**Kick-off: servo motor with built-in drive**

Packaging-machine builders want to get rid of their drive cabinets. We will offer them a servo motor that carries its own drive electronics, with a holding brake and its half of a jaw coupling. Plan on 5,000 a year.

**Performance**
- 2.2 Nm continuous, 9.4 Nm peak, up to 5500 rpm, from a bus of 540 to 750 V DC. Continuous draw is 495 W. The machine's supply module absorbs braking energy.
- Holds 3.5 Nm with the power off.
- Knows its position after a power cut, over at least 3,000 turns.
- Cogging below 0.1 Nm peak to peak.
- Takes 500 N across the shaft, 18 mm in front of the flange face. Bearings last 10,000 h under that load at top speed.
- The machine's stop circuit removes torque and sets the brake without software.

**Surroundings**
- IP65 with cables connected; 40 °C still air, no forced cooling.

**Fixed interfaces**
- Flange 82 mm square, spigot 50 j6 x 2.5, four M6 screws on a 95 mm circle, driven from the motor side.
- Shaft end 14 k6 x 30 with a 5 x 5 x 20 key; coupling size 19, 40 mm across.
- One hybrid cable in, one out. Each plug hood enters an opening 50.5 x 24.5 mm and is clamped by hand, without tools.
- Three M12 x 1 sockets. One MMC memory card (24 x 32 x 1.4 mm), changed without opening the electronics.

**Room, cable plugs excluded**
- 280 mm behind the flange face, 95 mm wide with the cables clamped, 175 mm high with any moving part in any position. At most 7 kg with the coupling half.

**Our shop**
We are a motor and drive builder. This volume pays for permanent tools but not for an assembly line. Motors and electronics are built and tested on separate benches and joined at the end.

The designer's answer:

**What the ratings mean together**

I start with power. At 5500 rpm the shaft turns at 576 rad/s, so 2.2 Nm there would be 1,267 W. The continuous draw is 495 W. Even without losses, 2.2 Nm can be held only to 495 / 2.2 = 225 rad/s, or 2,150 rpm, and at top speed 0.86 Nm is the ceiling. Packaging axes start and stop, so this may do, but the buyer must still confirm it, and the data sheet has to show it as a curve.

The side load sets the bearings. The front bearing's middle is 16 mm behind the flange face and the rear one's 184.5 mm. The front bearing therefore carries 500 x 202.5 / 168.5 = 601 N, the rear one 101 N.

**Where the electronics go**

The electronics need a box about 199 x 81 x 25 mm. Behind the motor, on an 81 mm square section, that volume adds 61 mm to a motor already 252 mm long. The total of 313 mm breaks the 280 mm limit. On top of the motor it costs only height, and its upper face is free to give off heat.

One casting for motor and electronics would save a joint, but the two are built on separate benches. I make the electronics a closed box that sits on a platform of the motor housing, held by four M4 screws and located by two hollow dowels. It bears on that housing alone and clears the rear housing by at least 0.5 mm, so no second seat fights the first.

**The mounting screws limit the stator**

The M6 screws sit 33.6 mm out in both directions and are driven from behind, so a channel runs along each corner, its walls about 26 mm from the axis. With the channel's corner rounded to R7.5, its nearest point is 39.9 mm from the axis. A 74 mm stator leaves just under 3 mm of wall there. A 78 mm stator would leave 0.9 mm, too thin to cast.

So the stator is 74 mm outside, 45 mm in the bore and 70 mm long, round a 44 mm rotor with a 0.5 mm gap. At 2.2 Nm the force at the rotor's surface is 100 N over 9,680 mm², or 10 kPa, modest enough for a motor without a fan.

There are twelve tooth coils and eight poles. Sixty-eight turns of 0.5 mm wire a coil should give 1.55 Nm/A, hence 1.4 A at rated torque. The estimated voltage at 5500 rpm is 730 V. Fewer turns would reach that speed on a low bus but need more current for the same torque. With 68 turns the motor reaches only about 5500 x 540 / 730 = 4,070 rpm on 540 V, which misses the brief. Before release the coils must come down to 45 turns of thicker wire, for 730 x 45 / 68 = 483 V at 5500 rpm. The 6.8 A allowed at peak torque then become 6.8 x 68 / 45 = 10.3 A, with crests of 14.5 A, so the 10 A power module must give way to a larger one and the phase plug must be checked. The model doesn't have these changes yet: it still has 68 turns of 0.5 mm wire and the 10 A module.

The magnets are crowned and stand in two rows stepped by 7.5 degrees, half a cogging period. I estimate 0.03 Nm of cogging. One lamination serves both rows, because its tongue sits half the step off a pole and the rear half of the stack is laid the other way up. At top speed an 11 g magnet pulls outward with about 73 N. Eight of them load the 0.3 mm glass bandage to 8 x 73 / 2π / (35 x 0.3) = 9 MPa, little beside the several hundred that it bears.

The stator is shrunk into the housing, and only that grip carries the torque. The sheets are 0.09 to 0.18 mm oversize. An H7 bore can take 0.03 of that, and a housing at 100 °C gives back about 0.05. With the last 0.01 mm, a 3 mm aluminium wall still presses with 0.8 MPa. Over the seven tenths of the seat that the cast flutes leave, at friction 0.15, that holds some 50 Nm. The margin vanishes quickly if the housing runs hotter, and the tightest sheets stress the wall up to 71,000 x 0.18 / 74 = 173 MPa, above A380's yield of about 160. The fit must be narrowed before release, and it needs a hot torque test.

**Shaft, brake and encoder**

A 6203 in front, with a catalogue rating of 9.5 kN, gives (9500 / 601)³ million turns, about 12,000 h at 5500 rpm. A 6202 at 7.65 kN would give 6,250 h and fail. The front bearing is fixed by two shoulders and two circlips. A 6202 floats at the rear against a wave spring, so the shaft can grow.

The C45 shaft bends most at the front bearing: 500 N x 34 mm on 17 mm diameter is 35 MPa. Even tripled by the circlip groove's notch, that stays below the 250 MPa or so that C45 endures. At 9.4 Nm the hub key carries 1,343 N on 15 x 2 mm of flank, or 45 MPa.

A bought 4 Nm spring-applied brake is screwed to the inner face of the rear housing. A dowel takes its torque and keeps the encoder's zero. The encoder is a bought absolute type that counts 4,096 turns.

**Heat and high voltage in the box**

The power module is screwed to a milled pad in the electronics housing, straight under the cooling pins. There are 134 pins, 4.4 mm across and 3.5 mm high. They add about 60 cm² and draw out of the die with the roof.

Three boards split the work: power, control and connectors. Reinforced isolators part the power board from the low voltage of the control board. If the bus opens while the motor brakes, a comparator blocks the bridge at 850 V. The winding's 0.8 J then lifts the 6 µF capacitor to √(850² + 2 x 0.8 / 6e-6) = 995 V, below its 1100 V rating.

The machine's stop loop blocks the six gate signals and cuts the brake's 24 V, both without the processor.

**Plugs clamped by hand**

Screws would need a tool, so each plug gets a swinging latch of 1.5 mm stainless steel that passes dead centre on the hood. The rear pivots are pins pressed into drilled lugs. The cooling pins bar a drill from any front lug, so there the pivots sit in separate pressed-in posts. The earth contact stands 4 mm higher than the power blades, so earth makes first and breaks last.

**Making it**

The three housings and the rear cover are die-cast in A380 with 0.6 mm of stock on faces that are machined. The rear cover is used as cast. Laminations, contacts and latches are stamped; end insulators, socket bodies, card cover and coupling spider are moulded; the shaft is turned and ground. Sponge gaskets are squeezed by a third against metal stops or, under the card cover, plastic ones, so screw torque cannot crush them.

**Leads and assembly**

The phase leads, thermistor pair, brake pair and encoder cable rise through one gasketed port. Each has a loop of slack round the brake, so the electronics can be plugged in while lifted.

The wound stator drops into the heated housing. The front bearing goes in from the flange. The rotor, with brake and rear bearing on it, is pressed in from behind while a sleeve backs the front inner ring. Rear housing, encoder and cover follow. The closed electronics are then plugged in and screwed down, and the latches, labels and coupling go on last. For service, four screws free the electronics and two free the card cover.

**Check against the brief**

- 2.2 Nm continuous: to be tested for temperature; not available above about 2,150 rpm.
- 9.4 Nm peak: 6.1 A by the torque constant, with 6.8 A allowed for saturation; to be tested, after working out its top speed.
- 5500 rpm: missed on a low bus, with about 4,000 rpm at 540 V. At 750 V only 20 V remain. It needs the 45-turn coils and larger module, then a test under load.
- 495 W draw: the limit that shapes the torque curve; to be tested.
- Holding 3.5 Nm: 4 Nm is nominal, so the maker must guarantee 3.5 Nm when hot and worn.
- Position over 3,000 turns: met, 4,096.
- Cogging below 0.1 Nm: to be tested.
- 500 N for 10,000 h: 12,000 h by fatigue; the grease's life at running temperature isn't worked out yet.
- Stop without software: provided in hardware; to be tested.
- IP65: to be tested, and only possible with both hybrid plugs latched and the M12 sockets plugged or capped.
- 40 °C still air: losses and temperatures must be calculated, then tested.
- Flange 82 mm, spigot 50 x 2.5 mm, shaft end 14 x 30 mm, coupling 40 mm, three M12 sockets and 24 x 32 mm card: met as drawn.
- Hybrid plugs: met for the 50.5 x 24.5 mm openings; hand clamping to be tested.
- Length 280 mm: met, 252 mm.
- Width 95 mm: met, about 86 mm with the latches shut on their plugs. An open latch reaches 63 mm from the centre plane, so a close neighbour can hinder it.
- Height 175 mm: met, 159 mm with an empty latch at the top of its swing.
- Mass 7 kg: met, about 6.0 kg with the coupling.

design.py (build123d, millimetres) builds the pieces and their assembly, and ends with product, the parts list, where each made piece names the folder of its shop programs. Its other words: bodies: what moves as one, the first standing still; joins: how the copies of a body hold; joints: a tree, each at 0 in the pose drawn; holds_by: the pair that keeps a setting, or hand, or load; stops: copies that meet at the end of a range; cables: drawn only; order: each copy with the way it comes from, and how far; show: about six seconds of the product at work; stands: false if it is held, hung or bolted down; mounted: what a wall, door or bench holds; part_of: the larger machine; in_place: wound, tied or threaded where it sits; yearly: how many are made in a year; spec: the ratings, loads, sizes and flows of such a product; drives: what moves each axis; tools: tool points with their payload; tolerances: datums, sizes and fits that matter, by piece. Part 1 of 3:

FILE: design.py
"""Integrated servo motor drive, 82 mm flange: 2.2 Nm, 5500 rpm, 540 to 750 V DC, with holding brake and jaw coupling."""
from functools import cache
from math import copysign, cos, degrees, radians, sin, sqrt, tan

from build123d import *


# Housings and boards are drawn in the motor's frame: X runs rearward from the flange face, Z toward the electronics.
# Round pieces are drawn along their own Z.
SIDES = (1, -1)
CUT = Mode.SUBTRACT
BASE = (Align.CENTER, Align.CENTER, Align.MIN)
STOCK = 0.6  # on the machined faces of the die castings
WALL = 3
DRAFT = 1.5
CLEAR = {3: 3.4, 4: 4.5, 6: 6.6}  # ISO 273 medium
SUNK_D = 6.8  # for M3 heads to ISO 10642
PITCH = {3: 0.5, 4: 0.7, 5: 0.8, 12: 1}
TAP_DEPTH = {3: 7.5, 4: 10.5, 5: 13.5}
DRILL_PAST = 1.5  # drilled beyond a blind thread
LEAD = 0.5  # lead-in chamfers
BREAK = 0.3  # on cut edges that a hand meets
INSIDE_R = 0.8  # inside corners of the mouldings, half their wall

# Motor housing; flange to DIN 42948, spigot 50 j6
FLANGE, FLANGE_T, FLANGE_R = 82, 7, 4
BOLT_CIRCLE = 95
BOLT = BOLT_CIRCLE / 2 / sqrt(2)
SPIGOT_D, SPIGOT_H = 50, 2.5
HALF, HOUSING_L, CORNER_R = 40.5, 187, 2.5
CHANNEL, CHANNEL_END, CHANNEL_R, CHANNEL_ROOF, CHANNEL_LIP = 26, 156.5, 7.5, 45.5, 1.2
PLATFORM_X, PLATFORM_Z = 42, 50
LUG_L, LUG_Z = 10, 38
RECESS_X, RECESS_W, RECESS_DEPTH = (13, 88), 42, 0.4
FRONT_WALL, FRONT_BOSS_END, FRONT_BORE, RIBS = 6, 25, 33, 4
RELIEF_D, REGISTER_D, REGISTER_L = 75, 76, 6
POCKETS, POCKET_L, POCKET_HALF, POCKET_FLOOR = (45.5, 68, 90.5, 113), 19.5, 22, 42.5
LUG_CORES = [(47.3, s * 28.5) for s in SIDES]
FLUTE_CIRCLE, FLUTE_R, FLUTE_ANGLE, CORNER_POST, CORNER_BAND = 33.7, 4.5, 29, 31.8, (58, 65.7)  # the band of a corner pocket is in Y + Z
PORT_X, PORT_HALF, PORT_R = (138, 177), 20.5, 3  # way for the leads
PORT_LAND, GASKET_T, GASKET_GAP = 5, 2, 1.35  # closed-cell silicone sponge, squeezed by a third
TOP_SCREWS = [(x, s * 35) for x in (47, 171) for s in SIDES]
TOP_TAP = 11
SLEEVES, SLEEVE_D, SLEEVE_L = (TOP_SCREWS[0], TOP_SCREWS[3]), 6, 5  # hollow dowels

# Rear housing and cover
REAR_FLANGE, REAR_END, LENGTH, REAR_TOP, REAR_DRAFT = 194.5, 246.5, 252, 49.5, 0.7
NOTCH, NOTCH_R, GROOVE_Z = 31, 4.5, (32.5, 45.5)
REAR_SCREWS = [(s * (NOTCH + NOTCH_R), z) for z in (-NOTCH - NOTCH_R, GROOVE_Z[0] + NOTCH_R) for s in SIDES]
REAR_SEAT = REAR_FLANGE - 2.7  # under the screw heads
SHIELD_X, SHIELD_T = HOUSING_L - REGISTER_L, 5
REAR_FLOOR, REAR_RECESS_D, REAR_BORE = 191, 70, 24
CABLE_SLOT, CABLE_Z, CABLE_D = (14, 6), 32, 2.5  # passes the encoder lead's plug
COVER_SCREWS = [(s * 19, z) for z in (-35, 43) for s in SIDES]
JOINT_SEAT_D, JOINT_GAP, JOINT_GASKET_T = 89, 0.4, 0.5  # the gasket lies in a recess; beyond it, round the screws, the housings meet metal to metal
DOWEL_AT, DOWEL_D, DOWEL_L = COVER_SCREWS[2], 4, 10  # takes the brake's torque and keeps the encoder's zero
COVER_GASKET_T, COVER_GAP, COLLAR_R, COVER_T, COVER_LIP_D = 1.5, 1, 2.8, 2.5, 72  # the covers' screws bear on collars as high as the gap
COVER_X, COVER_STEP = REAR_END + COVER_GAP, 1

# Electronics housing
CASE_END, CREASE, CASE_TOP, CASE_DRAFT, CASE_R = 241, 60, 75, 2.5, 4
LEDGE_Z, FRONT_NOTCH, REAR_NOTCH, CHEEK_NOTCH, CHEEK_FLOOR = 65, (52.5, 18), (164.5, 29.5), (168, 18.2), 72.5
EARTH_HOLES, EARTH_LAND, EARTH_LAND_D = [(47, s * 23) for s in SIDES], 0.8, 8  # M5, on lands milled bare
CORNER_CORES = [(49.3, s * 29.3) for s in SIDES]
EARTH_TAP, CARD_TAP, CAP_TAP = 10, 6, 7
PIN_D, PIN_H, PIN_PITCH, PIN_X, PIN_ROWS, PIN_COLUMNS, PIN_EDGE = 4.4, 3.5, 7.8, 57.5, 14, 10, 0.7
DECK_X, DECK_TOP, CASE_EDGE = 180.5, 82.5, 1
WELL_X, WELL_Y = (184.5, 235), (11, 35.5)
RIDGE_X, RIDGE_HALF, RIDGE_TOP, RIDGE_BOSS = (173.6, 240.2), 8, 92, 9.3
CAPS, M12_INSERT_D, M12_CORE = (182, 202.5, 229), 8.2, 11  # M12 x 1 sockets to IEC 61076-2-101
M12_FLOOR, M12_FOOT_D, O_CORD = (79, 81.5), 10, 1.8  # the floor carries the plug's O-ring and steadies the insert
LIGHT_X, LIGHT_D = 212.5, 3
BUMP_X, BUMP_Z, BUMP_HALF, BUMP_SLOPE = (209.5, 226), (CREASE, 73), 42.5, 60
SOCKET_Y = 3 * PIN_PITCH
PIVOT_Z, PIVOT_X, PIVOT_LUG, PIVOT_D, PIVOT_DEPTH = 78, (173.2, 241.2), 9, 3, 4.3
POST_SQUARE, POST_R, POST_SHANK, POST_BOSS = 7.5, 1, (5, 7), (4.5, 63)  # no drill reaches a front lug past the cooling pins, so these are pressed-in posts
PIVOT_POSTS = [(PIVOT_X[0] + POST_SQUARE / 2, s * SOCKET_Y) for s in SIDES]
STUD_Z, STUD_X, STUD_DEPTH = 86, 239.4, 3.2
CARD_X, PAD_L, PAD_W, PAD_TOP, PAD_NOSE = 163, 15, 35, 79, (151, 6)
CARD_SCREWS, CARD_LOBE = [(CARD_X + s * 8.5, s * 11.5) for s in SIDES], 3.6
CARD_SLOT = (6.5, 28.5)
PLATE_X, PLATE_HALF, PLATE_T, COLUMN_R, SEAT_W = (53.5, 239), 38.6, 2, 5, 2.8
PLATE_TOP = PLATFORM_Z + PLATE_T
SEAT_Z = PLATE_TOP + GASKET_GAP
PLATE_SCREWS = [(x, s * 33.8) for x in (62.3, 115, 185, 234.3) for s in SIDES]
BOSS_R, FOIL_T, FOIL_ROOM = 3.6, 0.25, 0.3
CEILING, DECK_CEILING, STEP_X = CASE_TOP - WALL, 70, 148
RIDGE_ROOMS = ((175.3, 188.7), (195.7, 208.2), (222.6, 235.3))
LIGHT_ROOM, LIGHT_ROOM_HALF, LIGHT_ROOM_TOP, RIDGE_CORE = (209.8, 221), 3.4, 87, (5.5, 3.8)
MODULE_AT, MODULE_PAD, MODULE_SIZE, MODULE_HOLES = (104, 0), 67.5, (36, 22.7, 3.1), 32  # DIP 36 x 23 power module
MODULE_SCREWS = [(MODULE_AT[0] + s * MODULE_HOLES / 2, MODULE_AT[1]) for s in SIDES]
MODULE_TAP = 5.8

# Boards
BOARD_T, BOARD_HALF, SPACER_L, SPACER_STUD, BOARD_HOLE = 1.6, 34, 8, 8, 3.2
SUPPORT_L = 6.5  # under each hybrid socket, to take a plug's push to the base plate
DECK_BOARD_Z = DECK_CEILING - BOARD_T
BOARD_TOP = DECK_BOARD_Z - SPACER_L
BOARD_Z = BOARD_TOP - BOARD_T
POWER_X, CONTROL_X, DECK_BOARD_X, TONGUE = (84, 158), (164.7, 234.5), (183.5, 234.5), (158, 13.5)
POWER_SCREWS = [(x, s * 29.5) for x in (99, 153.5) for s in SIDES]
RIDGE_SCREWS = [(192.2, -5.3), (210.5, 7), (210.5, -7)]  # two stud spacers and a screw
BOND_AT, BOND_TAP, BOND_ACCESS = (192.2, 5.3), 8, 9  # M4 earth screw
INSERT_SCREWS = [(230, s * SOCKET_Y) for s in SIDES]
PHASE_AT, ENCODER_AT, AUX_AT = (143, -8), (169.5, -9), (169.5, 3)  # sockets over the port
PHASE_PITCH = 7.62
PHASE_SIZE, ENCODER_SIZE, AUX_SIZE, BUS_SIZE = (8, 23, 7), (6, 11, 6), (6, 7, 6), (6.4, 14, 8)
PLUG_OUT = 6
BUS_FROM, BUS_TO = (212.5, -SOCKET_Y), (148, -12)  # backs of the two bus sockets
LINK_X, LINK_Y, LINK_SIZE = (148, 177), 18.5, (5, 13, 2)  # flat cable, 20 ways, between the boards' open undersides
STACKS, STACK_W = [((195.5, 16), 11), ((230.5, 11), 3)], 4.4  # board to board, signals and 42 V: middle, pairs of pins at 2 mm
LINK_CAP_X, LINK_CAP_W, LINK_CAP_H, LINK_LEADS = (57.3, 83.3), 57.5, 18, [(86.5, s * 26.25) for s in SIDES]  # DC link capacitor

# Sockets
INSERT_X, INSERT_L, INSERT_W, INSERT_H, INSERT_WALL, INSERT_FLOOR, INSERT_DRAFT = 192.5, 31, 17, 24, 1.3, 2, 0.6
INSERT_SPLIT, INSERT_KEY, KEY_DEPTH, FOOT_W, FOOT_T = 20, 5, 9, 7, 3
BLADE_X, BLADE_Y, BLADE_W, BLADE_H, BLADE_T = 24, 4, 5, 11, 0.8
LEG_W, LEG_L, LEG_PITCH, LEG_HOLE = 1.2, 2.8, 2.6, 1.6
HEADER_X, HEADER_SIZE, HEADER_H = 10, (8, 4, 2.5), 9  # 2 x 4 at 2
TERMINAL_AT, TERMINAL_SIZE = (226.3, 30.4), (4.6, 6.2, 22)
EARTH_X, EARTH_W, EARTH_SPAN, EARTH_H, EARTH_BEND = 188.5, 5, 8, BLADE_H + 4, 0.8  # earth makes first and breaks last
BOND_X, BOND_HALF, BOND_WAIST, BOND_PASS = (188.3, 196.2), 13.5, 7, (191.2, 12)  # the earth contact's plate, and the middle and width of its seat
BOND_Z, BOND_HOLES = DECK_CEILING + FOIL_T + BLADE_T, [(BOND_AT, 4.3), (RIDGE_SCREWS[0], CLEAR[3])]
POST_BASE, POST_L, POST_W, POST_TOP, POST_DRAFT, POST_WALL = 3.5, 10.5, 31.5, 107, 4, 1.6
CARD_SIZE = (1.4, 24, 32)  # MultiMediaCard

# Latches; x along the pivot, y outward, z up
LATCH_T, LATCH_SPAN, LATCH_BEND, BAR_Y, BAR_Z = 1.5, 68, 6, 20.1, (6, 18)
BEAD_L, BEAD_W, BEAD_R, BEAD_H, BEAD_Z = 50, 4.6, 2.2, 1.2, 12  # the bead ends short of the bends
TAB_W, TAB_L, TAB_R, TAB_ROOT, TAB_FILLET, TAB_ANGLE, TAB_BEND = 18, 10, 8.9, 2.6, 2.5, 25, 1.5
ROLLER_AT, ROLLER_D, ROLLER_L, RIVET_D, RIVET_HEAD = (5.5, 21), 6, 5, 3, (4.5, 0.9)  # past dead centre on a plug's hood at 15 degrees
SHOULDER_D, WASHER_GAP, PIVOT_HEAD, KNURL = 4, 0.6, (7.2, 1.7), 0.08  # the pin's shoulder sets the wave washer's squeeze
PIVOT_HOLE, RIVET_HOLE = SHOULDER_D + 0.15, RIVET_D + 0.1
CHEEK = [(BAR_Y - LATCH_BEND, 6, 0), (12.4, 6, 3), (1.9, -4.5, 4.4), (-4.5, -4.5, 4.4), (-4.5, 1.9, 4.4), (1.9, 8.3, 5), (1.9, 24.6, 3.5), (9.1, 24.6, 3.5), (9.1, 18, 2.5),
         (BAR_Y - LATCH_BEND, 18, 0)]
LATCH_X = sum(PIVOT_X) / 2
LATCH_SHUT, LATCH_OPEN, UPPER_LATCH, LOWER_LATCH = 57.3, 42.5, -6, 24  # degrees inward from upright, but outward for LATCH_OPEN; without a plug, both its pins stop on the ridge's chamfer

# Stator: 12 slots
STATOR_D, STATOR_BORE, STACK_X, STACK_L, SHEET = 74, 45, 61, 70, 0.5
SHEETS, SLOTS, SHRINK_FIT = round(STACK_L / SHEET), 12, 0.1  # the housing gains 0.05 on the stack at 100 C
STACK_LIMITS = (-0.01, 0.08)  # on the sheets' outside diameter, whose grip carries the motor's torque
YOKE_R, TOOTH_W, TIP_R, SLOT_OPENING = 33.2, 6, 24.4, 2.4
LINER_T, LINER_PROUD, WEDGE_HALF, WEDGE_PROUD, NEEDLE_LANE = 0.25, 2.5, 3, 1, 2
PEG_R, PEG_D, PEGS = 34.1, 1.6, 3
SADDLE_H, SADDLE_R, INSULATOR_H, INSULATOR_D = LINER_PROUD + 1, 1, 9, 70
COIL_R, COIL_HEAD = (25.1, 32), 4  # 68 turns of 0.5 wire: 1.55 Nm/A, 730 V at 5500 rpm
SENSOR_R, SENSOR_ANGLE, SENSOR_SIZE, SENSOR_WALL = 29.3, 30, (2.8, 4, 1.6), 0.8
STACK_END = STACK_X + STACK_L
HEAD_X = STACK_END + SADDLE_H + COIL_HEAD

# Rotor: 8 poles; shaft end 14 k6 x 30 with key to DIN 6885
SHAFT_D, SHAFT_L, KEY, KEY_X, KEY_FIT = 14, 30, (5, 20, 3), -18, 0.03  # keyways P9
FRONT_BEARING, FRONT_BEARING_X = (17, 40, 12, 24.4), 10  # 6203
REAR_BEARING, REAR_BEARING_X, SPRING_GAP = (15, 35, 11, 21.4), 179, 2  # 6202
WAVE_D, WAVE_T, WAVES = (28, 34.5), 0.5, 3  # the washer that preloads both bearings
BORE_CLIP, SHAFT_CLIP, SEAL_W = (42.5, 1.75, 1.85), (16.2, 1, 1.1), 7  # DIN 472 and DIN 471: groove, thickness, width
COLLAR_D, CORE_SEAT, CORE_END, BRAKE_SEAT, STUB_D, STUB_X = 24, 22, STACK_END + 7, 19, 8, (196, 206)
TONGUE_W, TONGUE_DEPTH, CENTRE_D = 4, 1.3, (6.4, 4)
POLES, MAGNET_R, MAGNET_W, MAGNET_L, NIB_R, BANDAGE_T, ROTOR_D = 8, 18, 13.5, 35, 19.9, 0.3, 44
CROWN_R, SKEW = 13, 7.5  # crowned magnets, in two rows half a cogging period apart: 0.03 Nm of cogging
RING_D, RING_T, RING_FIT = 43, 5, 0.06
BRAKE_D, BRAKE_L, BRAKE_PILOT, BRAKE_CIRCLE, BRAKE_KEY, BRAKE_KEY_X = 58, 36, 42, 51, (6, 14, 3.5), 153
BRAKE_SCREWS = [(BRAKE_CIRCLE / 2 * cos(radians(a)), BRAKE_CIRCLE / 2 * sin(radians(a))) for a in (30, 150, 270)]
ENCODER_D, ENCODER_X, ENCODER_L, ENCODER_HUB, ARM_Y, ARM_T = 36.5, 199, 33, 30, 23.5, 0.4
ENCODER_PORT = (222, 17.3)  # X and Z of the encoder's socket
SHAFT_ANGLE = 232

# Jaw coupling, size 19
HUB_X, HUB_D, HUB_L, JAW_L, JAW_R, JAWS, HUB_KEYWAY = -7.5, 40, 25, 13, 13.3, 3, 9.3
LEG_R, LEG_HALF, FLANK_R = 16.5, 4.2, 10
SPIDER_T, SPIDER_BORE, SPIDER_PRELOAD, NUB_D = 12, 18, 0.1, 3

# Labels: middle, length, corner radius
LABEL_W, LABEL_T = 31, 0.2
RATING_LABEL, WARNING_LABEL, CAUTION_LABEL = (50.5, 73, 3), (111.2, 45, 1), (157.5, 46, 3)
TAG_LABEL, TAG_W = (24, 12, 1.5), 44


def lean(height, angle):
    return height * tan(radians(angle))


def polar(r, angle):
    return r * cos(radians(angle)), r * sin(radians(angle))


def block(xs, ys, zs, r=0, taper=0, plane=Plane.XY, mode=Mode.ADD, edge=0, finish=fillet):
    """A block with corners of radius r. It has its size at zs[0]; its sides lean in by taper toward zs[1], where edge is rounded or chamfered."""
    length, width, height = abs(xs[1] - xs[0]), abs(ys[1] - ys[0]), zs[1] - zs[0]
    seat = Plane(plane.from_local_coords((sum(xs) / 2, sum(ys) / 2, zs[0])), plane.x_dir, plane.z_dir * height)
    with BuildPart() as prism:
        with BuildSketch():
            if r:
                RectangleRounded(length, width, r)
            else:
                Rectangle(length, width)
        extrude(amount=abs(height))
        if taper:
            draft(prism.faces().filter_by(Plane.XY, reverse=True), Plane.XY, taper)
        if edge:
            finish(prism.edges().group_by(Axis.Z)[-1], edge)
    return add(seat * prism.part, mode=mode)


def pocket(xs, ys, zs, taper):
    """Cuts a moulded pocket from its mouth at zs[0] to its floor at zs[1], with every inside corner rounded."""
    with BuildPart() as steel:
        block(xs, ys, zs, 0, taper)
        fillet([e for e in steel.edges() if abs(e.center().Z - zs[0]) > INSIDE_R], INSIDE_R)
    return add(steel.part, mode=CUT)


def boss(places, r, zs, taper=0, plane=Plane.XY, mode=Mode.ADD, edge=0, finish=fillet):
    """Round bosses or holes, of radius r at zs[0], that narrow by taper toward zs[1], where edge is rounded or chamfered."""
    height = zs[1] - zs[0]
    with BuildPart() as one:
        if taper:
            Cone(r, r - lean(abs(height), taper), abs(height), align=BASE)
        else:
            Cylinder(r, abs(height), align=BASE)
        if edge:
            finish(one.edges().sort_by(Axis.Z)[-1], edge)
    return add([Plane(plane.from_local_coords((*at, zs[0])), plane.x_dir, plane.z_dir * height) * one.part for at in places], mode=mode)


def tapped(places, d, z, way=-1, depth=None, plane=Plane.XY):
    """Blind threads from the face at z, with their core holes."""
    depth = depth or TAP_DEPTH[d]
    boss(places, d / 2, (z, z + way * depth), plane=plane, mode=CUT)
    boss(places, (d - PITCH[d]) / 2, (z, z + way * (depth + DRILL_PAST * PITCH[d] + 0.1)), plane=plane, mode=CUT)


def turned(profile, axis=Axis.Z, mode=Mode.ADD):
    """A body of revolution from (radius, place along the axis) points."""
    with BuildSketch(Plane.XZ) as section:
        Polygon(*[(r, h) if axis == Axis.Z else (h, r) for r, h in profile], align=None)
    return revolve(section.sketch, axis, mode=mode)


def rounded(corners, plane=Plane.XY):
    """A face through (x, y, corner radius) points."""
    with BuildSketch(plane) as face:
        Polygon(*[c[:2] for c in corners], align=None)
        for x, y, r in corners:
            if r:
                fillet(face.vertices().sort_by_distance((x, y, 0))[0], r)
    return face.sketch


def about(middle, size):
    return middle - size / 2, middle + size / 2


def both(half):
    return -half, half


# ---------------------------------------------------------------- motor housings

def screw_channel(side, upper):
    """The room along one corner for a mounting screw and its key."""
    out = HALF + 2
    flare = lean(out - CHANNEL, 2)
    if upper:
        corners = [(out, CHANNEL - flare / 2, 0), (out, CHANNEL_ROOF + flare / 2, 0), (CHANNEL, CHANNEL_ROOF - flare / 2, 3), (CHANNEL, CHANNEL + flare / 2, CHANNEL_R)]
    else:
        corners = [(out, flare / 2 - CHANNEL, 0), (out, -out - 3, 0), (CHANNEL, -out - 3, 0), (CHANNEL, -CHANNEL - flare / 2, CHANNEL_R)]
    with BuildPart() as channel:
        extrude(rounded([(side * y, z, r) for y, z, r in corners], Plane.YZ), CHANNEL_END + 2, dir=(1, 0, 0))
        split(bisect_by=Plane((FLANGE_T, side * out, 0), z_dir=(1, side * lean(1, 1), 0)))
        split(bisect_by=Plane((CHANNEL_END, side * HALF, 0), z_dir=(-1, side * lean(1, 2), 0)))
        end = channel.faces().sort_by(Axis.X)[-1]
        fillet([e for e in end.edges() if abs(e.center().Y) < out - 0.1 and e.center().Z > -out - 2], 2.5)
    return channel.part


def stator_room():
    """The cored inside of the motor housing, with the front bearing's boss and ribs left standing."""
    bore, boss_r = STATOR_D / 2, SPIGOT_D / 2
    with BuildPart() as room:
        turned([(0, HOUSING_L + STOCK), (bore + 0.25, HOUSING_L + STOCK), (bore - 0.25, STACK_END + 4), (bore - 0.35, STACK_END + 2), (bore - 0.95, STACK_X + STOCK),
                (bore - 1.6, STACK_X + STOCK), (bore - 2.3, FRONT_WALL + 1.5), (bore - 3.8, FRONT_WALL), (boss_r + 2, FRONT_WALL), (boss_r + 0.5, FRONT_WALL + 1.5),
                (boss_r, FRONT_BOSS_END), (0, FRONT_BOSS_END)], Axis.X)
        flutes = [polar(FLUTE_CIRCLE, 90 * k + side * FLUTE_ANGLE) for k in range(4) for side in SIDES]
        boss(flutes, FLUTE_R, (FRONT_WALL - 1.5, HOUSING_L + STOCK), -0.52, Plane.YZ)
        for k in range(RIBS):
            block((boss_r - 2, bore + 1), both(WALL / 2 + 0.4), (FRONT_WALL - 1, FRONT_BOSS_END - 4), 0, 2, Plane.YZ.rotated((360 * k / RIBS, 0, 0)), CUT)
    return room.part


def corner_cores():
    """Blind pockets that core out the motor housing's rear end."""
    end, out, roof, inner, shelf = HOUSING_L + STOCK, HALF - WALL, PLATFORM_Z - WALL - 1, PORT_HALF + WALL, GROOVE_Z[0]
    near, far = CORNER_BAND
    lower = [(out, out - near, 1.5), (out, out - far, 2), (far - out, -out, 2), (near - out, -out, 1.5)]
    upper = [(out, near - out, 1.5), (out, shelf, 2), (CORNER_POST, shelf, 2), (CORNER_POST, roof, 2), (inner, roof, 2), (inner, near - inner, 2)]
    with BuildPart() as cores:
        for corners, floor in ((lower, 2 * WALL + 1), (upper, WALL + 1)):
            with BuildPart() as core:
                extrude(rounded(corners, Plane.YZ.offset(end)), end - CHANNEL_END - floor, dir=(-1, 0, 0))
                draft(core.faces().filter_by(Plane.YZ, reverse=True), Plane((end, 0, 0), z_dir=(-1, 0, 0)), 1)
        mirror(about=Plane.XZ)
        block(both(DOWEL_AT[0] - DOWEL_D + 0.3), (POCKET_FLOOR - 1.7, roof), (end, PORT_X[1] + WALL), 2, 3, Plane.YZ)
    return cores.part


@cache
def motor_housing_casting():
    top, end = PLATFORM_Z + STOCK, HOUSING_L + STOCK
    with BuildPart() as platform:
        extrude(rounded([(PLATFORM_X, LUG_Z, 0), (end, LUG_Z, 0), (end, top, 0), (PLATFORM_X + lean(top - LUG_Z, DRAFT), top, 0)], Plane.XZ), HALF, both=True)
    with BuildPart() as pockets:
        for x in POCKETS:
            block((x, x + POCKET_L), both(POCKET_HALF), (top, CHANNEL), 3, 2.5)
        boss([(0, 0)], POCKET_FLOOR, (0, end), plane=Plane.YZ, mode=CUT)
    with BuildPart() as casting:
        block(both(HALF), both(HALF), (FLANGE_T, end), plane=Plane.YZ)
        fillet(casting.edges().filter_by(Axis.X).group_by(Axis.Z)[0], CORNER_R)
        add(platform.part)
        add([screw_channel(side, upper) for side in SIDES for upper in (True, False)], mode=CUT)
        block(both(FLANGE / 2), both(FLANGE / 2), (-STOCK, FLANGE_T), FLANGE_R, plane=Plane.YZ)
        runs = [e for e in casting.edges().filter_by(Axis.X) if e.length > 2 * FLANGE_T and e.center().X < CHANNEL_END and e.center().Z < PLATFORM_Z]
        fillet([e for e in runs if HALF in (round(abs(e.center().Y), 2), round(abs(e.center().Z), 2))], CHANNEL_LIP)
        for side in SIDES:
            block((PLATFORM_X - 0.1, PLATFORM_X + LUG_L + 0.5), (LUG_Z - 0.5, PLATFORM_Z - 1), (-side * (CHANNEL - 1), -side * HALF), 2, 2, Plane.XZ)
        boss([(0, 0)], SPIGOT_D / 2 + STOCK + 0.2, (0, -SPIGOT_H - STOCK), 3, Plane.YZ)
        block(RECESS_X, both(RECESS_W / 2), (HALF, HALF - RECESS_DEPTH), 1, plane=Plane.XZ, mode=CUT)
        add([stator_room(), corner_cores()], mode=CUT)
        seat, shoulder = FRONT_BEARING[1] / 2, FRONT_BEARING_X + FRONT_BEARING[2]
        turned([(0, -SPIGOT_H - STOCK), (seat - 0.3, -SPIGOT_H - STOCK), (seat - 0.8, shoulder - STOCK), (FRONT_BORE / 2 - 0.4, shoulder - STOCK),
                (FRONT_BORE / 2 - 0.6, FRONT_BOSS_END), (0, FRONT_BOSS_END)], Axis.X, CUT)
        add(pockets.part, mode=CUT)
        boss(LUG_CORES, 2, (top, LUG_Z + WALL), 3, mode=CUT)
        block(PORT_X, both(PORT_HALF), (top, CHANNEL), PORT_R, 2, mode=CUT)
    return casting.part


def front_bore():
    """Seal and bearing seat, 40 M7, with the circlip's groove: (radius, X)."""
    seat, shoulder, groove = (FRONT_BEARING[1] - 0.012) / 2, FRONT_BEARING_X + FRONT_BEARING[2], FRONT_BEARING_X - BORE_CLIP[2]
    return [(seat + LEAD, -SPIGOT_H), (seat, -SPIGOT_H + LEAD), (seat, groove), (BORE_CLIP[0] / 2, groove), (BORE_CLIP[0] / 2, FRONT_BEARING_X), (seat, FRONT_BEARING_X),
            (seat, shoulder), (FRONT_BORE / 2, shoulder), (FRONT_BORE / 2, FRONT_BOSS_END)]


def stator_bore():
    """Gasket's recess, register, relief and stator seat: (radius, X)."""
    floor = HOUSING_L - JOINT_GAP
    return [(JOINT_SEAT_D / 2, HOUSING_L), (JOINT_SEAT_D / 2, floor), (REGISTER_D / 2, floor), (REGISTER_D / 2, SHIELD_X - 1), (RELIEF_D / 2, SHIELD_X - 2),
            (RELIEF_D / 2, STACK_END + 4), (STATOR_D / 2, STACK_END + 2), (STATOR_D / 2, STACK_X), (STATOR_D / 2 - 2, STACK_X)]


def make_motor_housing():
    spigot = SPIGOT_D / 2
    with BuildPart() as housing:
        add(motor_housing_casting())
        turned([(0, -5), (FLANGE, -5), (FLANGE, 0), (spigot, 0), (spigot, LEAD - SPIGOT_H), (spigot - LEAD, -SPIGOT_H), *front_bore(), (0, FRONT_BOSS_END)], Axis.X, CUT)
        turned([(0, HOUSING_L + 2), (FLANGE, HOUSING_L + 2), (FLANGE, HOUSING_L), *stator_bore(), (0, STACK_X)], Axis.X, CUT)
        block((0, LENGTH), both(FLANGE), (PLATFORM_Z, PLATFORM_Z + 2), mode=CUT)
        block((PORT_X[0] - PORT_LAND, PORT_X[1] + PORT_LAND), both(PORT_HALF + PORT_LAND), (PLATFORM_Z, PLATFORM_Z - GASKET_GAP), PORT_R + PORT_LAND, mode=CUT)
        boss([(a * BOLT, b * BOLT) for a in SIDES for b in SIDES], CLEAR[6] / 2, (0, FLANGE_T + 1), plane=Plane.YZ, mode=CUT)
        flange = housing.faces().filter_by(Plane.YZ).sort_by_distance((0, 0, CHANNEL + WALL))[0]
        chamfer([e for e in flange.edges() if (e @ 0.5).length > spigot + LEAD], BREAK)
        chamfer(housing.faces().sort_by(Axis.Z)[-1].outer_wire().edges(), BREAK)
        tapped(REAR_SCREWS, 4, HOUSING_L, plane=Plane.YZ)
        boss([DOWEL_AT], DOWEL_D / 2, (HOUSING_L, HOUSING_L - DOWEL_L / 2), plane=Plane.YZ, mode=CUT)
        boss(TOP_SCREWS[:2], 2, (PLATFORM_Z, LUG_Z - 1), mode=CUT)
        tapped(TOP_SCREWS[2:], 4, PLATFORM_Z, depth=TOP_TAP)
        boss(SLEEVES, SLEEVE_D / 2, (PLATFORM_Z, PLATFORM_Z - SLEEVE_L / 2), mode=CUT)
    return housing.part


def rear_shape(xs, inset=0, taper=0, notches_from=None, top=REAR_TOP):
    """The rear housing's outline, with its four screw notches, drawn in by inset at xs[0] and leaning in toward xs[1]."""
    start = notches_from or xs[0]
    wider = inset + lean(abs(start - xs[0]), taper)
    with BuildPart() as shape:
        block(both(HALF - inset), (inset - HALF, top - inset), xs, CORNER_R, taper, Plane.YZ)
        for side in SIDES:
            across = (side * (NOTCH - wider), side * (HALF + 10))
            block(across, (-HALF - 10, wider - NOTCH), (start, xs[1]), NOTCH_R + wider, -taper, Plane.YZ, CUT)
            block(across, (GROOVE_Z[0] - wider, GROOVE_Z[1] + wider + 10 * (inset > 2)), (start, xs[1]), NOTCH_R + wider, -taper, Plane.YZ, CUT)
    return shape.part


REAR_INSET = lean(REAR_END - HOUSING_L + STOCK, REAR_DRAFT)
SPRING_FLOOR = REAR_BEARING_X + REAR_BEARING[2] + SPRING_GAP
ARM_SCREWS = [(s * ARM_Y, 0) for s in SIDES]


def encoder_room():
    """The cored inside of the rear housing."""
    end, floor = REAR_END + STOCK, SHIELD_X + SHIELD_T
    with BuildPart() as room:
        add(rear_shape((end, REAR_FLOOR), REAR_INSET + WALL, 0.9))
        boss([(0, 0)], REAR_RECESS_D / 2, (REAR_FLOOR, floor), 4, Plane.YZ)
        boss(COVER_SCREWS, BOSS_R + 0.6, (REAR_FLOOR, end), 0.9, Plane.YZ, CUT)
        boss([(0, 0)], BRAKE_PILOT / 2 + 0.5, (floor, SPRING_FLOOR + WALL), 3, Plane.YZ, CUT)
        boss(ARM_SCREWS, BOSS_R + 0.6, (floor, ENCODER_X), 2.5, Plane.YZ, CUT)
    return room.part


@cache
def rear_housing_casting():
    face, seat = HOUSING_L - STOCK, REAR_BEARING[1] / 2
    with BuildPart() as casting:
        add(rear_shape((face, REAR_END + STOCK), 0, REAR_DRAFT, REAR_FLANGE))
        boss(REAR_SCREWS, 3.9, (REAR_FLANGE, REAR_SEAT), 2, Plane.YZ, CUT)
        boss([(0, 0)], REGISTER_D / 2 + STOCK + 0.2, (face, SHIELD_X - STOCK), 2.5, Plane.YZ)
        boss([(0, 0)], BRAKE_PILOT / 2 + STOCK + 0.1, (SHIELD_X, REAR_BEARING_X - STOCK), 2.5, Plane.YZ)
        add(encoder_room(), mode=CUT)
        turned([(0, REAR_BEARING_X - STOCK), (seat - 0.3, REAR_BEARING_X - STOCK), (seat - 0.8, SPRING_FLOOR - STOCK), (REAR_BORE / 2 - 0.4, SPRING_FLOOR - STOCK),
                (REAR_BORE / 2 - 0.6, SPRING_FLOOR + WALL), (0, SPRING_FLOOR + WALL)], Axis.X, CUT)
    return casting.part


def shield_profile():
    """Brake pilot, brake face and register of the rear housing: (radius, X)."""
    pilot, register = BRAKE_PILOT / 2 - 0.02, REGISTER_D / 2 - 0.02
    return [(pilot - LEAD, REAR_BEARING_X), (pilot, REAR_BEARING_X + LEAD), (pilot, SHIELD_X), (register - LEAD, SHIELD_X), (register, SHIELD_X + LEAD), (register, HOUSING_L)]


def rear_bore():
    """Seat of the floating bearing, 35 G6: (radius, X)."""
    seat = REAR_BEARING[1] / 2 + 0.01
    return [(seat + LEAD, REAR_BEARING_X), (seat, REAR_BEARING_X + LEAD), (seat, SPRING_FLOOR), (REAR_BORE / 2, SPRING_FLOOR), (REAR_BORE / 2, SPRING_FLOOR + WALL)]


def cable_slot(plane, grown=0):
    with BuildSketch(plane) as slot:
        SlotOverall(CABLE_SLOT[0] + grown, CABLE_SLOT[1] + grown)
    return slot.sketch


def make_rear_housing():
    with BuildPart() as housing:
        add(rear_housing_casting())
        turned([(0, SHIELD_X - 5), (0, SPRING_FLOOR + WALL), *rear_bore()[::-1], *shield_profile(), (FLANGE, HOUSING_L), (FLANGE, SHIELD_X - 5)], Axis.X, CUT)
        block(both(FLANGE), both(FLANGE), (REAR_END, LENGTH), plane=Plane.YZ, mode=CUT)
        boss(REAR_SCREWS, CLEAR[4] / 2, (HOUSING_L, REAR_SEAT), plane=Plane.YZ, mode=CUT)
        boss(BRAKE_SCREWS, CLEAR[4] / 2, (SHIELD_X, SHIELD_X + SHIELD_T), plane=Plane.YZ, mode=CUT)
        extrude(cable_slot(Plane.YZ.offset(SHIELD_X).shift_origin((SHIELD_X, 0, CABLE_Z))), REAR_FLOOR - SHIELD_X, mode=CUT)
        boss([DOWEL_AT], DOWEL_D / 2, (HOUSING_L, HOUSING_L + DOWEL_L / 2 + LEAD), plane=Plane.YZ, mode=CUT)
        tapped(ARM_SCREWS, 3, ENCODER_X, plane=Plane.YZ)
        tapped(COVER_SCREWS, 3, REAR_END, plane=Plane.YZ)
    return housing.part


def countersunk(places, z, way, depth, plane=Plane.XY):
    """Holes for M3 screws to ISO 10642, from the face at z."""
    boss(places, SUNK_D / 2, (z, z + way * (SUNK_D - CLEAR[3]) / 2), 45, plane, CUT)
    boss(places, CLEAR[3] / 2, (z, z + way * depth), plane=plane, mode=CUT)


def make_rear_cover():
    inner = LENGTH - COVER_T
    with BuildPart() as cover:
        add(rear_shape((COVER_X, LENGTH), REAR_INSET, 2, top=REAR_TOP - COVER_STEP))
        add(rear_shape((COVER_X, inner), REAR_INSET + WALL + 0.2, 3), mode=CUT)
        boss(COVER_SCREWS, BOSS_R + 0.9, (inner, COVER_X), 3, Plane.YZ)
        boss(COVER_SCREWS, COLLAR_R, (COVER_X, REAR_END), 5, Plane.YZ)
        turned([(COVER_LIP_D / 2 + 1, inner), (COVER_LIP_D / 2 + 0.9, COVER_X), (COVER_LIP_D / 2, COVER_X), (COVER_LIP_D / 2 - 0.3, REAR_END - 1.5),
                (COVER_LIP_D / 2 - 1.9, REAR_END - 1.5), (COVER_LIP_D / 2 - 2.2, inner)], Axis.X)  # pilot
        boss(COVER_SCREWS, SUNK_D / 2, (LENGTH, LENGTH - 1.6), 45, Plane.YZ, CUT)
        boss(COVER_SCREWS, 1.8, (LENGTH - 1.6, REAR_END), 2, Plane.YZ, CUT)
    return cover.part


def make_joint_gasket():
    with BuildPart() as gasket:
        with BuildSketch():
            Circle(JOINT_SEAT_D / 2 - 0.3)
            with Locations((0, (REAR_TOP - HALF) / 2)):
                Rectangle(2 * HALF, REAR_TOP + HALF, mode=Mode.INTERSECT)
            Circle(REGISTER_D / 2, mode=CUT)
        extrude(amount=JOINT_GASKET_T)
    return gasket.part


def make_cover_gasket():
    xs = (REAR_END, REAR_END + COVER_GASKET_T)
    with BuildPart() as gasket:
        add(rear_shape(xs, REAR_INSET, top=REAR_TOP - COVER_STEP))
        add(rear_shape(xs, REAR_INSET + WALL + 0.2), mode=CUT)
        boss(COVER_SCREWS, COLLAR_R, xs, plane=Plane.YZ, mode=CUT)
    return gasket.part


# ---------------------------------------------------------------- electronics housing

def cooling_pins():
    """The grid of pins."""
    grid = [(PIN_X + row * PIN_PITCH, (column - (PIN_COLUMNS - 1) / 2) * PIN_PITCH) for row in range(-1, PIN_ROWS) for column in range(PIN_COLUMNS)]
    notched = lambda x, y: x < FRONT_NOTCH[0] and abs(y) > FRONT_NOTCH[1] - PIN_D / 2
    padded = lambda x, y: x > PAD_NOSE[0] - 2 and abs(y) < (PAD_W / 2 + PIN_D if x > CARD_SCREWS[1][0] else PAD_W / 2)
    return [at for at in grid if not notched(*at) and not padded(*at)]


def card_pad(zs, taper, inset=0):
    """The outline that the card cover and its pad share."""
    block(about(CARD_X, PAD_L - 2 * inset), both(PAD_W / 2 - inset), zs, 2.5, taper)
    boss(CARD_SCREWS, CARD_LOBE - inset, zs, taper)


def electronics_room():
    """The cored inside of the electronics housing."""
    xs, half = (PLATE_X[0] + SEAT_W, PLATE_X[1] - SEAT_W), PLATE_HALF - SEAT_W
    columns = TOP_SCREWS[2:]
    with BuildPart() as room:
        block(xs, both(half), (SEAT_Z, CEILING), 2, DRAFT)
        block((STEP_X, LENGTH), both(HALF), (CEILING, DECK_CEILING), 2, 20, mode=CUT)
        for side in SIDES:
            block((REAR_NOTCH[0] - WALL, WELL_X[0] - 2), (side * (REAR_NOTCH[1] - WALL), side * (HALF + 5)), (LEDGE_Z - WALL, CEILING), 3, -3, mode=CUT)
        boss(columns, COLUMN_R + SEAT_W, (SEAT_Z, LEDGE_Z), -DRAFT, mode=CUT)
        boss(PLATE_SCREWS, COLLAR_R, (SEAT_Z, CEILING), -1.2, mode=CUT)
        for x, y in POWER_SCREWS:
            block(about(x, 2 * BOSS_R), about(y + copysign(BOSS_R, y), 4 * BOSS_R), (BOARD_TOP, CEILING), BOSS_R - 0.3, -2, mode=CUT)
        block(about(MODULE_AT[0], MODULE_SIZE[0] + 2), about(MODULE_AT[1], MODULE_SIZE[1] - 5), (MODULE_PAD - STOCK, CEILING), 8, -5, mode=CUT)
        block((TONGUE[0] - 1, WELL_X[1]), both(TONGUE[1] + 1), (DECK_CEILING - 1, DECK_CEILING + FOIL_ROOM), 2, 10)
        boss(RIDGE_SCREWS[1:], BOSS_R - 0.4, (DECK_CEILING, DECK_CEILING + FOIL_ROOM), -10, mode=CUT)
        boss(PIVOT_POSTS, POST_BOSS[0], (POST_BOSS[1], CEILING), -3, mode=CUT)
        for span in RIDGE_ROOMS:
            block(span, both(RIDGE_HALF - 1), (DECK_CEILING - 1, M12_FLOOR[0]), 4, 2)
        block(LIGHT_ROOM, both(LIGHT_ROOM_HALF), (DECK_CEILING - 1, LIGHT_ROOM_TOP), 2.5, 1.5)
        block(about(BOND_AT[0], RIDGE_CORE[0]), both(RIDGE_CORE[1] / 2), (DECK_CEILING - 1, LIGHT_ROOM_TOP), 1.5, 1.2)
        block(about(CARD_X, CARD_SLOT[0] + 0.6), both(CARD_SLOT[1] / 2 + 0.3), (DECK_CEILING - 1, PAD_TOP), 1.5, 1.8)
    with BuildPart() as recess:
        block(PLATE_X, both(PLATE_HALF), (SEAT_Z, PLATFORM_Z - STOCK), CASE_R, -3)
        boss(columns, COLUMN_R, (SEAT_Z, PLATFORM_Z - STOCK), 3, mode=CUT)
        block((PLATFORM_X + WALL + 0.5, PLATE_X[0] - WALL + 0.5), both(FRONT_NOTCH[1] - WALL), (PLATFORM_Z - STOCK, CEILING), 2, DRAFT)
        boss(CORNER_CORES, 2.3, (PLATFORM_Z - STOCK, LEDGE_Z - 2), 3)
        add(room.part)
        boss(PLATE_SCREWS, COLLAR_R, (SEAT_Z, PLATE_TOP), 3, mode=CUT)
    return recess.part


@cache
def electronics_housing_casting():
    xs = (PLATFORM_X + 0.3, CASE_END)
    with BuildPart() as casting:
        block(xs, both(HALF), (CREASE, PLATFORM_Z - STOCK), CASE_R, CASE_DRAFT)
        block(xs, both(HALF), (CREASE, CASE_TOP), CASE_R, CASE_DRAFT, edge=CASE_EDGE)
        for side in SIDES:
            out = side * (HALF + 10)
            block((PLATFORM_X - 10, FRONT_NOTCH[0]), (side * FRONT_NOTCH[1], out), (LEDGE_Z, CASE_TOP), 4.5, -CASE_DRAFT, mode=CUT)
            block((REAR_NOTCH[0], DECK_X + 8), (side * REAR_NOTCH[1], out), (LEDGE_Z, CASE_TOP), 3, -CASE_DRAFT, mode=CUT)
            block((CHEEK_NOTCH[0], DECK_X + 8), (side * CHEEK_NOTCH[1], out), (CHEEK_FLOOR, CASE_TOP), 1, -CASE_DRAFT, mode=CUT)
        block((DECK_X, CASE_END), both(HALF), (CREASE, DECK_TOP), CASE_R, CASE_DRAFT, edge=CASE_EDGE, finish=chamfer)
        for side in SIDES:
            block((WELL_X[1], PIVOT_X[1] + STOCK + 0.1), about(side * SOCKET_Y, PIVOT_LUG + 1), (CREASE, DECK_TOP), 0.6, 0.9)
            crown = Plane((0, side * BUMP_HALF, CREASE), (1, 0, 0), (0, -side, -lean(1, DRAFT)))
            block(BUMP_X, (0, side * (BUMP_Z[1] - BUMP_Z[0])), (0, 3.6), 0.5, -BUMP_SLOPE, crown)
        block(RIDGE_X, both(RIDGE_HALF), (CASE_TOP - 1, RIDGE_TOP), 2, 2, edge=CASE_EDGE, finish=chamfer)
        boss([(x, 0) for x in CAPS], RIDGE_BOSS, (CASE_TOP - 1, RIDGE_TOP), 2, edge=CASE_EDGE, finish=chamfer)
        card_pad((CASE_TOP, PAD_TOP), 3, -0.2)
        boss([(PAD_NOSE[0], 0)], PAD_NOSE[1], (CASE_TOP, PAD_TOP), 3)
        boss(EARTH_HOLES, EARTH_LAND_D / 2, (LEDGE_Z, LEDGE_Z + EARTH_LAND + STOCK), 5)
        boss(cooling_pins(), PIN_D / 2, (CASE_TOP, CASE_TOP + PIN_H), 5, edge=PIN_EDGE)
        add(electronics_room(), mode=CUT)
        for side in SIDES:
            block(WELL_X, (side * WELL_Y[0], side * WELL_Y[1]), (DECK_TOP, DECK_CEILING), 3, 2, mode=CUT)
        boss([(x, 0) for x in CAPS], M12_CORE / 2 - 0.3, (RIDGE_TOP, M12_FLOOR[1] + STOCK), 2, mode=CUT)
        boss([(x, 0) for x in CAPS], M12_INSERT_D / 2 - 0.3, (M12_FLOOR[1] + STOCK, M12_FLOOR[0]), 3, mode=CUT)
        boss(TOP_SCREWS, 1.95, (PLATFORM_Z - STOCK, LEDGE_Z), 1.5, mode=CUT)
        boss(EARTH_HOLES, 1.8, (LEDGE_Z + EARTH_LAND + STOCK, LEDGE_Z - EARTH_TAP + 1), 2, mode=CUT)
    return casting.part


def make_electronics_housing():
    with BuildPart() as housing:
        add(electronics_housing_casting())
        block((0, LENGTH), both(FLANGE), (PLATFORM_Z, PLATFORM_Z - 2), mode=CUT)
        block(about(MODULE_AT[0], MODULE_SIZE[0] + 6), about(MODULE_AT[1], MODULE_SIZE[1]), (MODULE_PAD, MODULE_PAD - 1), mode=CUT)
        boss(TOP_SCREWS, CLEAR[4] / 2, (PLATFORM_Z, LEDGE_Z), mode=CUT)
        boss(SLEEVES, SLEEVE_D / 2, (PLATFORM_Z, PLATFORM_Z + SLEEVE_L / 2 + 0.3), mode=CUT)
        boss(EARTH_HOLES, EARTH_LAND_D / 2, (LEDGE_Z + EARTH_LAND, CASE_TOP), mode=CUT)
        tapped(EARTH_HOLES, 5, LEDGE_Z + EARTH_LAND, depth=EARTH_TAP)
        tapped(PLATE_SCREWS, 3, PLATE_TOP, 1)
        tapped(POWER_SCREWS, 3, BOARD_TOP, 1)
        block(about(*BOND_PASS), both(SOCKET_Y), (BOND_Z, DECK_CEILING - 1), BOND_PASS[1] / 2 - 0.01, mode=CUT)
        tapped(RIDGE_SCREWS[:1], 3, BOND_Z, 1)
        tapped(RIDGE_SCREWS[1:], 3, DECK_CEILING, 1)
        tapped([BOND_AT], 4, BOND_Z, 1, BOND_TAP)
        tapped(MODULE_SCREWS, 3, MODULE_PAD, 1, MODULE_TAP)
        tapped(CARD_SCREWS, 3, PAD_TOP, depth=CARD_TAP)
        for d, floor in ((12, RIDGE_TOP - CAP_TAP), (M12_CORE, M12_FLOOR[1]), (M12_INSERT_D + 0.3, M12_FLOOR[0])):
            boss([(x, 0) for x in CAPS], d / 2, (RIDGE_TOP, floor), mode=CUT)
        boss([(LIGHT_X, 0)], LIGHT_D / 2, (RIDGE_TOP, LIGHT_ROOM_TOP - 1), mode=CUT)
        boss(PIVOT_POSTS, POST_SHANK[0] / 2, (CHEEK_FLOOR, CHEEK_FLOOR - POST_SHANK[1] - LEAD), mode=CUT)
        block((PIVOT_X[1], LENGTH), both(HALF), (CREASE - 1, RIDGE_TOP), mode=CUT)  # faces of the rear lugs, on which the latches bear
        boss([(s * SOCKET_Y, PIVOT_Z) for s in SIDES], PIVOT_D / 2, (PIVOT_X[1], PIVOT_X[1] - PIVOT_DEPTH), plane=Plane.YZ, mode=CUT)
        block((STUD_X, CASE_END), both(RIDGE_BOSS), (DECK_TOP, RIDGE_TOP), mode=CUT)  # seat of the stud's collar
        boss([(0, STUD_Z)], PIVOT_D / 2, (STUD_X + 0.5, STUD_X - STUD_DEPTH), plane=Plane.YZ, mode=CUT)
    return housing.part


def plate_outline(inset=0.2):
    with BuildSketch() as outline:
        with Locations((sum(PLATE_X) / 2, 0)):
            RectangleRounded(PLATE_X[1] - PLATE_X[0] - 2 * inset, 2 * (PLATE_HALF - inset), max(CASE_R - inset, 1))
        with Locations(TOP_SCREWS[2:]):
            Circle(COLUMN_R + inset, mode=CUT)
    return outline.sketch

def port_outline(grown=0):
    with BuildSketch() as outline:
        with Locations((sum(PORT_X) / 2, 0)):
            RectangleRounded(PORT_X[1] - PORT_X[0] + 2 * grown, 2 * (PORT_HALF + grown), PORT_R + grown)
    return outline.sketch


def make_base_plate():
    with BuildPart() as plate:
        extrude(plate_outline(), PLATE_T)
        extrude(port_outline(), PLATE_T, mode=CUT)
        countersunk(PLATE_SCREWS, 0, 1, PLATE_T)
    return plate.part


def make_base_gasket():
    with BuildPart() as gasket:
        extrude(plate_outline(), GASKET_T)
        extrude(plate_outline(SEAT_W + 0.4), GASKET_T, mode=CUT)
        boss(PLATE_SCREWS, COLLAR_R, (0, GASKET_T), mode=CUT)
    return gasket.part


def make_port_gasket():
    with BuildPart() as gasket:
        extrude(port_outline(PORT_LAND - 0.6), GASKET_T)
        extrude(port_outline(0.4), GASKET_T, mode=CUT)
    return gasket.part


def make_insulating_sheet():
    with BuildPart() as sheet:
        block((PLATE_SCREWS[0][0] + 1, PLATE_SCREWS[-1][0] - 1), both(COLUMN_R + 21), (0, FOIL_T), 3)
        extrude(port_outline(), FOIL_T, mode=CUT)
    return sheet.part


def make_deck_sheet():
    """Keeps the connector board's tracks off the ridge and the earth contact's plate."""
    zs = (0, FOIL_T)
    with BuildPart() as sheet:
        block((CARD_X + 4, DECK_BOARD_X[1] - 0.3), both(BOND_HALF - 0.3), zs, 2)
        boss([(x, 0) for x in CAPS[:2]], M12_FOOT_D / 2 + 0.2, zs, mode=CUT)
        block((CAPS[2] - M12_FOOT_D / 2 - 0.2, LENGTH), both(M12_FOOT_D / 2 + 0.2), zs, M12_FOOT_D / 2, mode=CUT)
        boss(RIDGE_SCREWS[:1], CLEAR[3] / 2, zs, mode=CUT)
        boss(RIDGE_SCREWS[1:], BOSS_R, zs, mode=CUT)
        boss([BOND_AT], BOND_ACCESS / 2, zs, mode=CUT)
        boss([(LIGHT_X, 0)], LIGHT_D / 2 + 0.2, zs, mode=CUT)
    return sheet.part


def make_card_cover():
    """Stands on z = 0, in the motor's X and Y."""
    height = POST_TOP - PAD_TOP - COVER_GAP
    with BuildPart() as cover:
        card_pad((0, POST_BASE), 1)
        boss(CARD_SCREWS, CARD_LOBE - 0.3, (POST_BASE, POST_BASE + 1), 1)
        block(about(CARD_X, POST_L), both(POST_W / 2), (POST_BASE, height), 2.2, POST_DRAFT)
        pocket(about(CARD_X, POST_L - 2 * POST_WALL + 0.5), both(POST_W / 2 - POST_WALL + 0.25), (0, height - POST_WALL), POST_DRAFT - 0.3)
        boss(CARD_SCREWS, COLLAR_R, (0, -COVER_GAP), 3)
        boss(CARD_SCREWS, 1.7, (POST_BASE + 1, -COVER_GAP), 1, mode=CUT)
    return cover.part


def make_card_gasket():
    with BuildPart() as gasket:
        block(about(CARD_X, PAD_L), both(PAD_W / 2), (0, COVER_GASKET_T), 2.5)
        block(about(CARD_X, CARD_SLOT[0]), both(CARD_SLOT[1] / 2), (0, COVER_GASKET_T), 1.5, mode=CUT)
        boss(CARD_SCREWS, COLLAR_R, (0, COVER_GASKET_T), mode=CUT)
    return gasket.part


def make_socket_insert():
    """The body of a hybrid socket, from its front end: a room for the data pins and one for each pole of the DC bus."""
    rim = INSERT_WALL + lean(INSERT_H, INSERT_DRAFT)
    inner, foot = INSERT_W / 2 - rim, INSERT_SCREWS[0][0] - INSERT_X
    with BuildPart() as insert:
        block((0, INSERT_L), both(INSERT_W / 2), (0, INSERT_H), 1.5, INSERT_DRAFT)
        block((INSERT_L - 1, foot + FOOT_W / 2), both(FOOT_W / 2), (0, FOOT_T), 1, 1)
        pocket((INSERT_KEY + INSERT_WALL / 2, INSERT_SPLIT - INSERT_WALL / 2), both(inner), (INSERT_H, INSERT_FLOOR), INSERT_DRAFT)
        for side in SIDES:
            across = (side * INSERT_WALL / 2, side * inner)
            pocket((rim, INSERT_KEY - INSERT_WALL / 2), across, (INSERT_H, INSERT_H - KEY_DEPTH), INSERT_DRAFT)
            pocket((rim, INSERT_KEY - INSERT_WALL / 2), across, (0, INSERT_H - KEY_DEPTH - INSERT_WALL), INSERT_DRAFT)
            pocket((INSERT_SPLIT + INSERT_WALL / 2, INSERT_L - rim), across, (INSERT_H, INSERT_FLOOR), INSERT_DRAFT)
            block(about(BLADE_X, BLADE_W + 0.2), about(side * BLADE_Y, BLADE_T + 0.3), (0, INSERT_FLOOR + INSIDE_R), mode=CUT)
        block(about(HEADER_X, HEADER_SIZE[0] + 0.2), both(HEADER_SIZE[1] / 2 + 1.6), (0, INSERT_FLOOR + INSIDE_R), mode=CUT)
        boss([(foot, 0)], 1.7, (FOOT_T, 0), 1, mode=CUT)
    return insert.part


def solder_legs(width, root, tip):
    """The end of a contact with its two legs, from +x to -x: (x, y, radius)."""
    outer, inner = (LEG_PITCH + LEG_W) / 2, (LEG_PITCH - LEG_W) / 2
    half = [(width / 2, root, 0.25), (outer, root, 0.25), (outer, tip, 0.4), (inner, tip, 0.4), (inner, root, 0.4)]
    return half + [(-x, y, r) for x, y, r in half[::-1]]


def blade_outline():
    return [(-BLADE_W / 2, BLADE_H, 1.5), (BLADE_W / 2, BLADE_H, 1.5), *solder_legs(BLADE_W, 0, -LEG_L)]


def make_power_contact():
    with BuildPart() as contact:
        extrude(rounded(blade_outline(), Plane.XZ), BLADE_T / 2, both=True)
    return contact.part


def bond_plate(side):
    """One half of the earth contact's plate, from its middle along the rear edge and from the strip along the front edge: (x, y, radius)."""
    front, rear = about(0, EARTH_W)
    waist, back = (x - EARTH_X for x in BOND_X)
    return [(back, side * BOND_HALF, 2), (rear, side * BOND_HALF, 1)], [(front, side * BOND_WAIST, 1), (waist, side * (BOND_WAIST - 3), 1)]


def make_earth_contact():
    """One strip: a bridge in each well, and between them a plate that is screwed to the housing, metal to metal. The board's top is z = 0."""
    near, far = about(SOCKET_Y, EARTH_SPAN)
    outer, roof, bar = EARTH_BEND + BLADE_T, EARTH_H - BLADE_T, FOIL_T + BLADE_T
    section = [(BOND_HALF + 2, FOIL_T, 0), (near + BLADE_T, FOIL_T, outer), (near + BLADE_T, roof, EARTH_BEND), (far - BLADE_T, roof, EARTH_BEND), (far - BLADE_T, -LEG_L, 0),
               (far, -LEG_L, 0), (far, EARTH_H, outer), (near, EARTH_H, outer), (near, bar, EARTH_BEND), (BOND_HALF + 2, bar, 0)]
    (rear, front), (other_rear, other_front) = bond_plate(1), bond_plate(-1)
    ends = [(x, BOND_HALF + 2, 0) for x in both(EARTH_W / 2)[::-1]]
    with BuildPart() as contact:
        extrude(rounded(section, Plane.YZ), EARTH_W, both=True)
        extrude(rounded([(-EARTH_W / 2, EARTH_H, 0), (EARTH_W / 2, EARTH_H, 0), *solder_legs(EARTH_W, 0, -LEG_L)], Plane.XZ), far, both=True, mode=Mode.INTERSECT)
        mirror(about=Plane.XZ)
        extrude(rounded([*rear, *ends, *front, *other_front[::-1], *[(x, -y, r) for x, y, r in ends[::-1]], *other_rear[::-1]], Plane.XY.offset(FOIL_T)), BLADE_T, dir=(0, 0, 1))
        for (x, y), d in BOND_HOLES:
            boss([(x - EARTH_X, y)], d / 2, (0, bar), mode=CUT)
    return contact.part


def make_latch():
    inner, straight = LATCH_SPAN / 2, LATCH_SPAN / 2 - LATCH_BEND
    outer, face, root = inner + LATCH_T, BAR_Y + LATCH_T, BAR_Y - LATCH_BEND
    bend_z = BAR_Z[1] + TAB_ROOT
    hinge = Axis((0, face + TAB_BEND, bend_z), (-1, 0, 0))
    with BuildPart() as tab:
        extrude(rounded([(-TAB_W / 2, bend_z, 0), (TAB_W / 2, bend_z, 0), (TAB_W / 2, bend_z + TAB_L, TAB_R), (-TAB_W / 2, bend_z + TAB_L, TAB_R)],
                        Plane.XZ.offset(-face)), LATCH_T, dir=(0, -1, 0))
    with BuildPart() as latch:
        with BuildSketch(Plane.XY.offset(BAR_Z[0])):
            with Locations((0, root)):
                SlotCenterToCenter(2 * straight, 2 * (LATCH_BEND + LATCH_T))
                SlotCenterToCenter(2 * straight, 2 * LATCH_BEND, mode=CUT)
            split(bisect_by=Plane((0, root, 0), z_dir=(0, 1, 0)))
        extrude(amount=BAR_Z[1] - BAR_Z[0])
        for side in SIDES:
            extrude(rounded(CHEEK, Plane.YZ.offset(side * inner)), LATCH_T, dir=(side, 0, 0))
        boss([(0, 0)], PIVOT_HOLE / 2, both(outer), plane=Plane.YZ, mode=CUT)
        boss([ROLLER_AT], RIVET_HOLE / 2, both(outer), plane=Plane.YZ, mode=CUT)
        block(both(TAB_W / 2), (BAR_Y, face), (BAR_Z[1], bend_z))
        fillet([e for e in latch.edges().filter_by(Axis.Y) if abs(abs(e.center().X) - TAB_W / 2) + abs(e.center().Z - BAR_Z[1]) < 0.01], TAB_FILLET)
        revolve(latch.faces().filter_by(Plane.XY).sort_by_distance((0, face, bend_z))[0], hinge, TAB_ANGLE)
        add(tab.part.rotate(hinge, TAB_ANGLE))
        for skin, mode in ((face, Mode.ADD), (BAR_Y, CUT)):
            block(both(BEAD_L / 2), about(BEAD_Z, BEAD_W), (-skin - BEAD_H, -skin), BEAD_R, -45, Plane.XZ, mode)
    return latch.part


def make_latch_pin():
    """As riveted, with its shoulder on z = 0."""
    r, tail, (head, high) = ROLLER_D / 2, RIVET_D / 2, RIVET_HEAD
    with BuildPart() as pin:
        turned([(0, ROLLER_L), (r - LEAD, ROLLER_L), (r, ROLLER_L - LEAD), (r, 0), (tail, 0), (tail, -LATCH_T), (head / 2, -LATCH_T), (head / 2 - 0.3, -LATCH_T - high), (0, -LATCH_T - high)])
    return pin.part


def pivot_pin_profile():
    """Its shoulder bears on z = 0; the shank is knurled."""
    shank, seat, (head, high) = (PIVOT_D + KNURL) / 2, LATCH_T + WASHER_GAP, PIVOT_HEAD
    return [(0, seat + high), (head / 4, seat + high - 0.2), (head / 2, seat + 0.6), (head / 2, seat), (SHOULDER_D / 2, seat), (SHOULDER_D / 2, 0), (shank, 0),
            (shank, 2 * LEAD - PIVOT_DEPTH), (shank - 0.3, LEAD - PIVOT_DEPTH), (0, LEAD - PIVOT_DEPTH)]


def make_pivot_pin():
    with BuildPart() as pin:
        turned(pivot_pin_profile())
    return pin.part


def post_shank():
    """Knurled, below z = 0: (radius, z)."""
    r, length = (POST_SHANK[0] + KNURL) / 2, POST_SHANK[1]
    return [(r, 0), (r, 2 * LEAD - length), (r - LEAD, -length), (0, -length)]
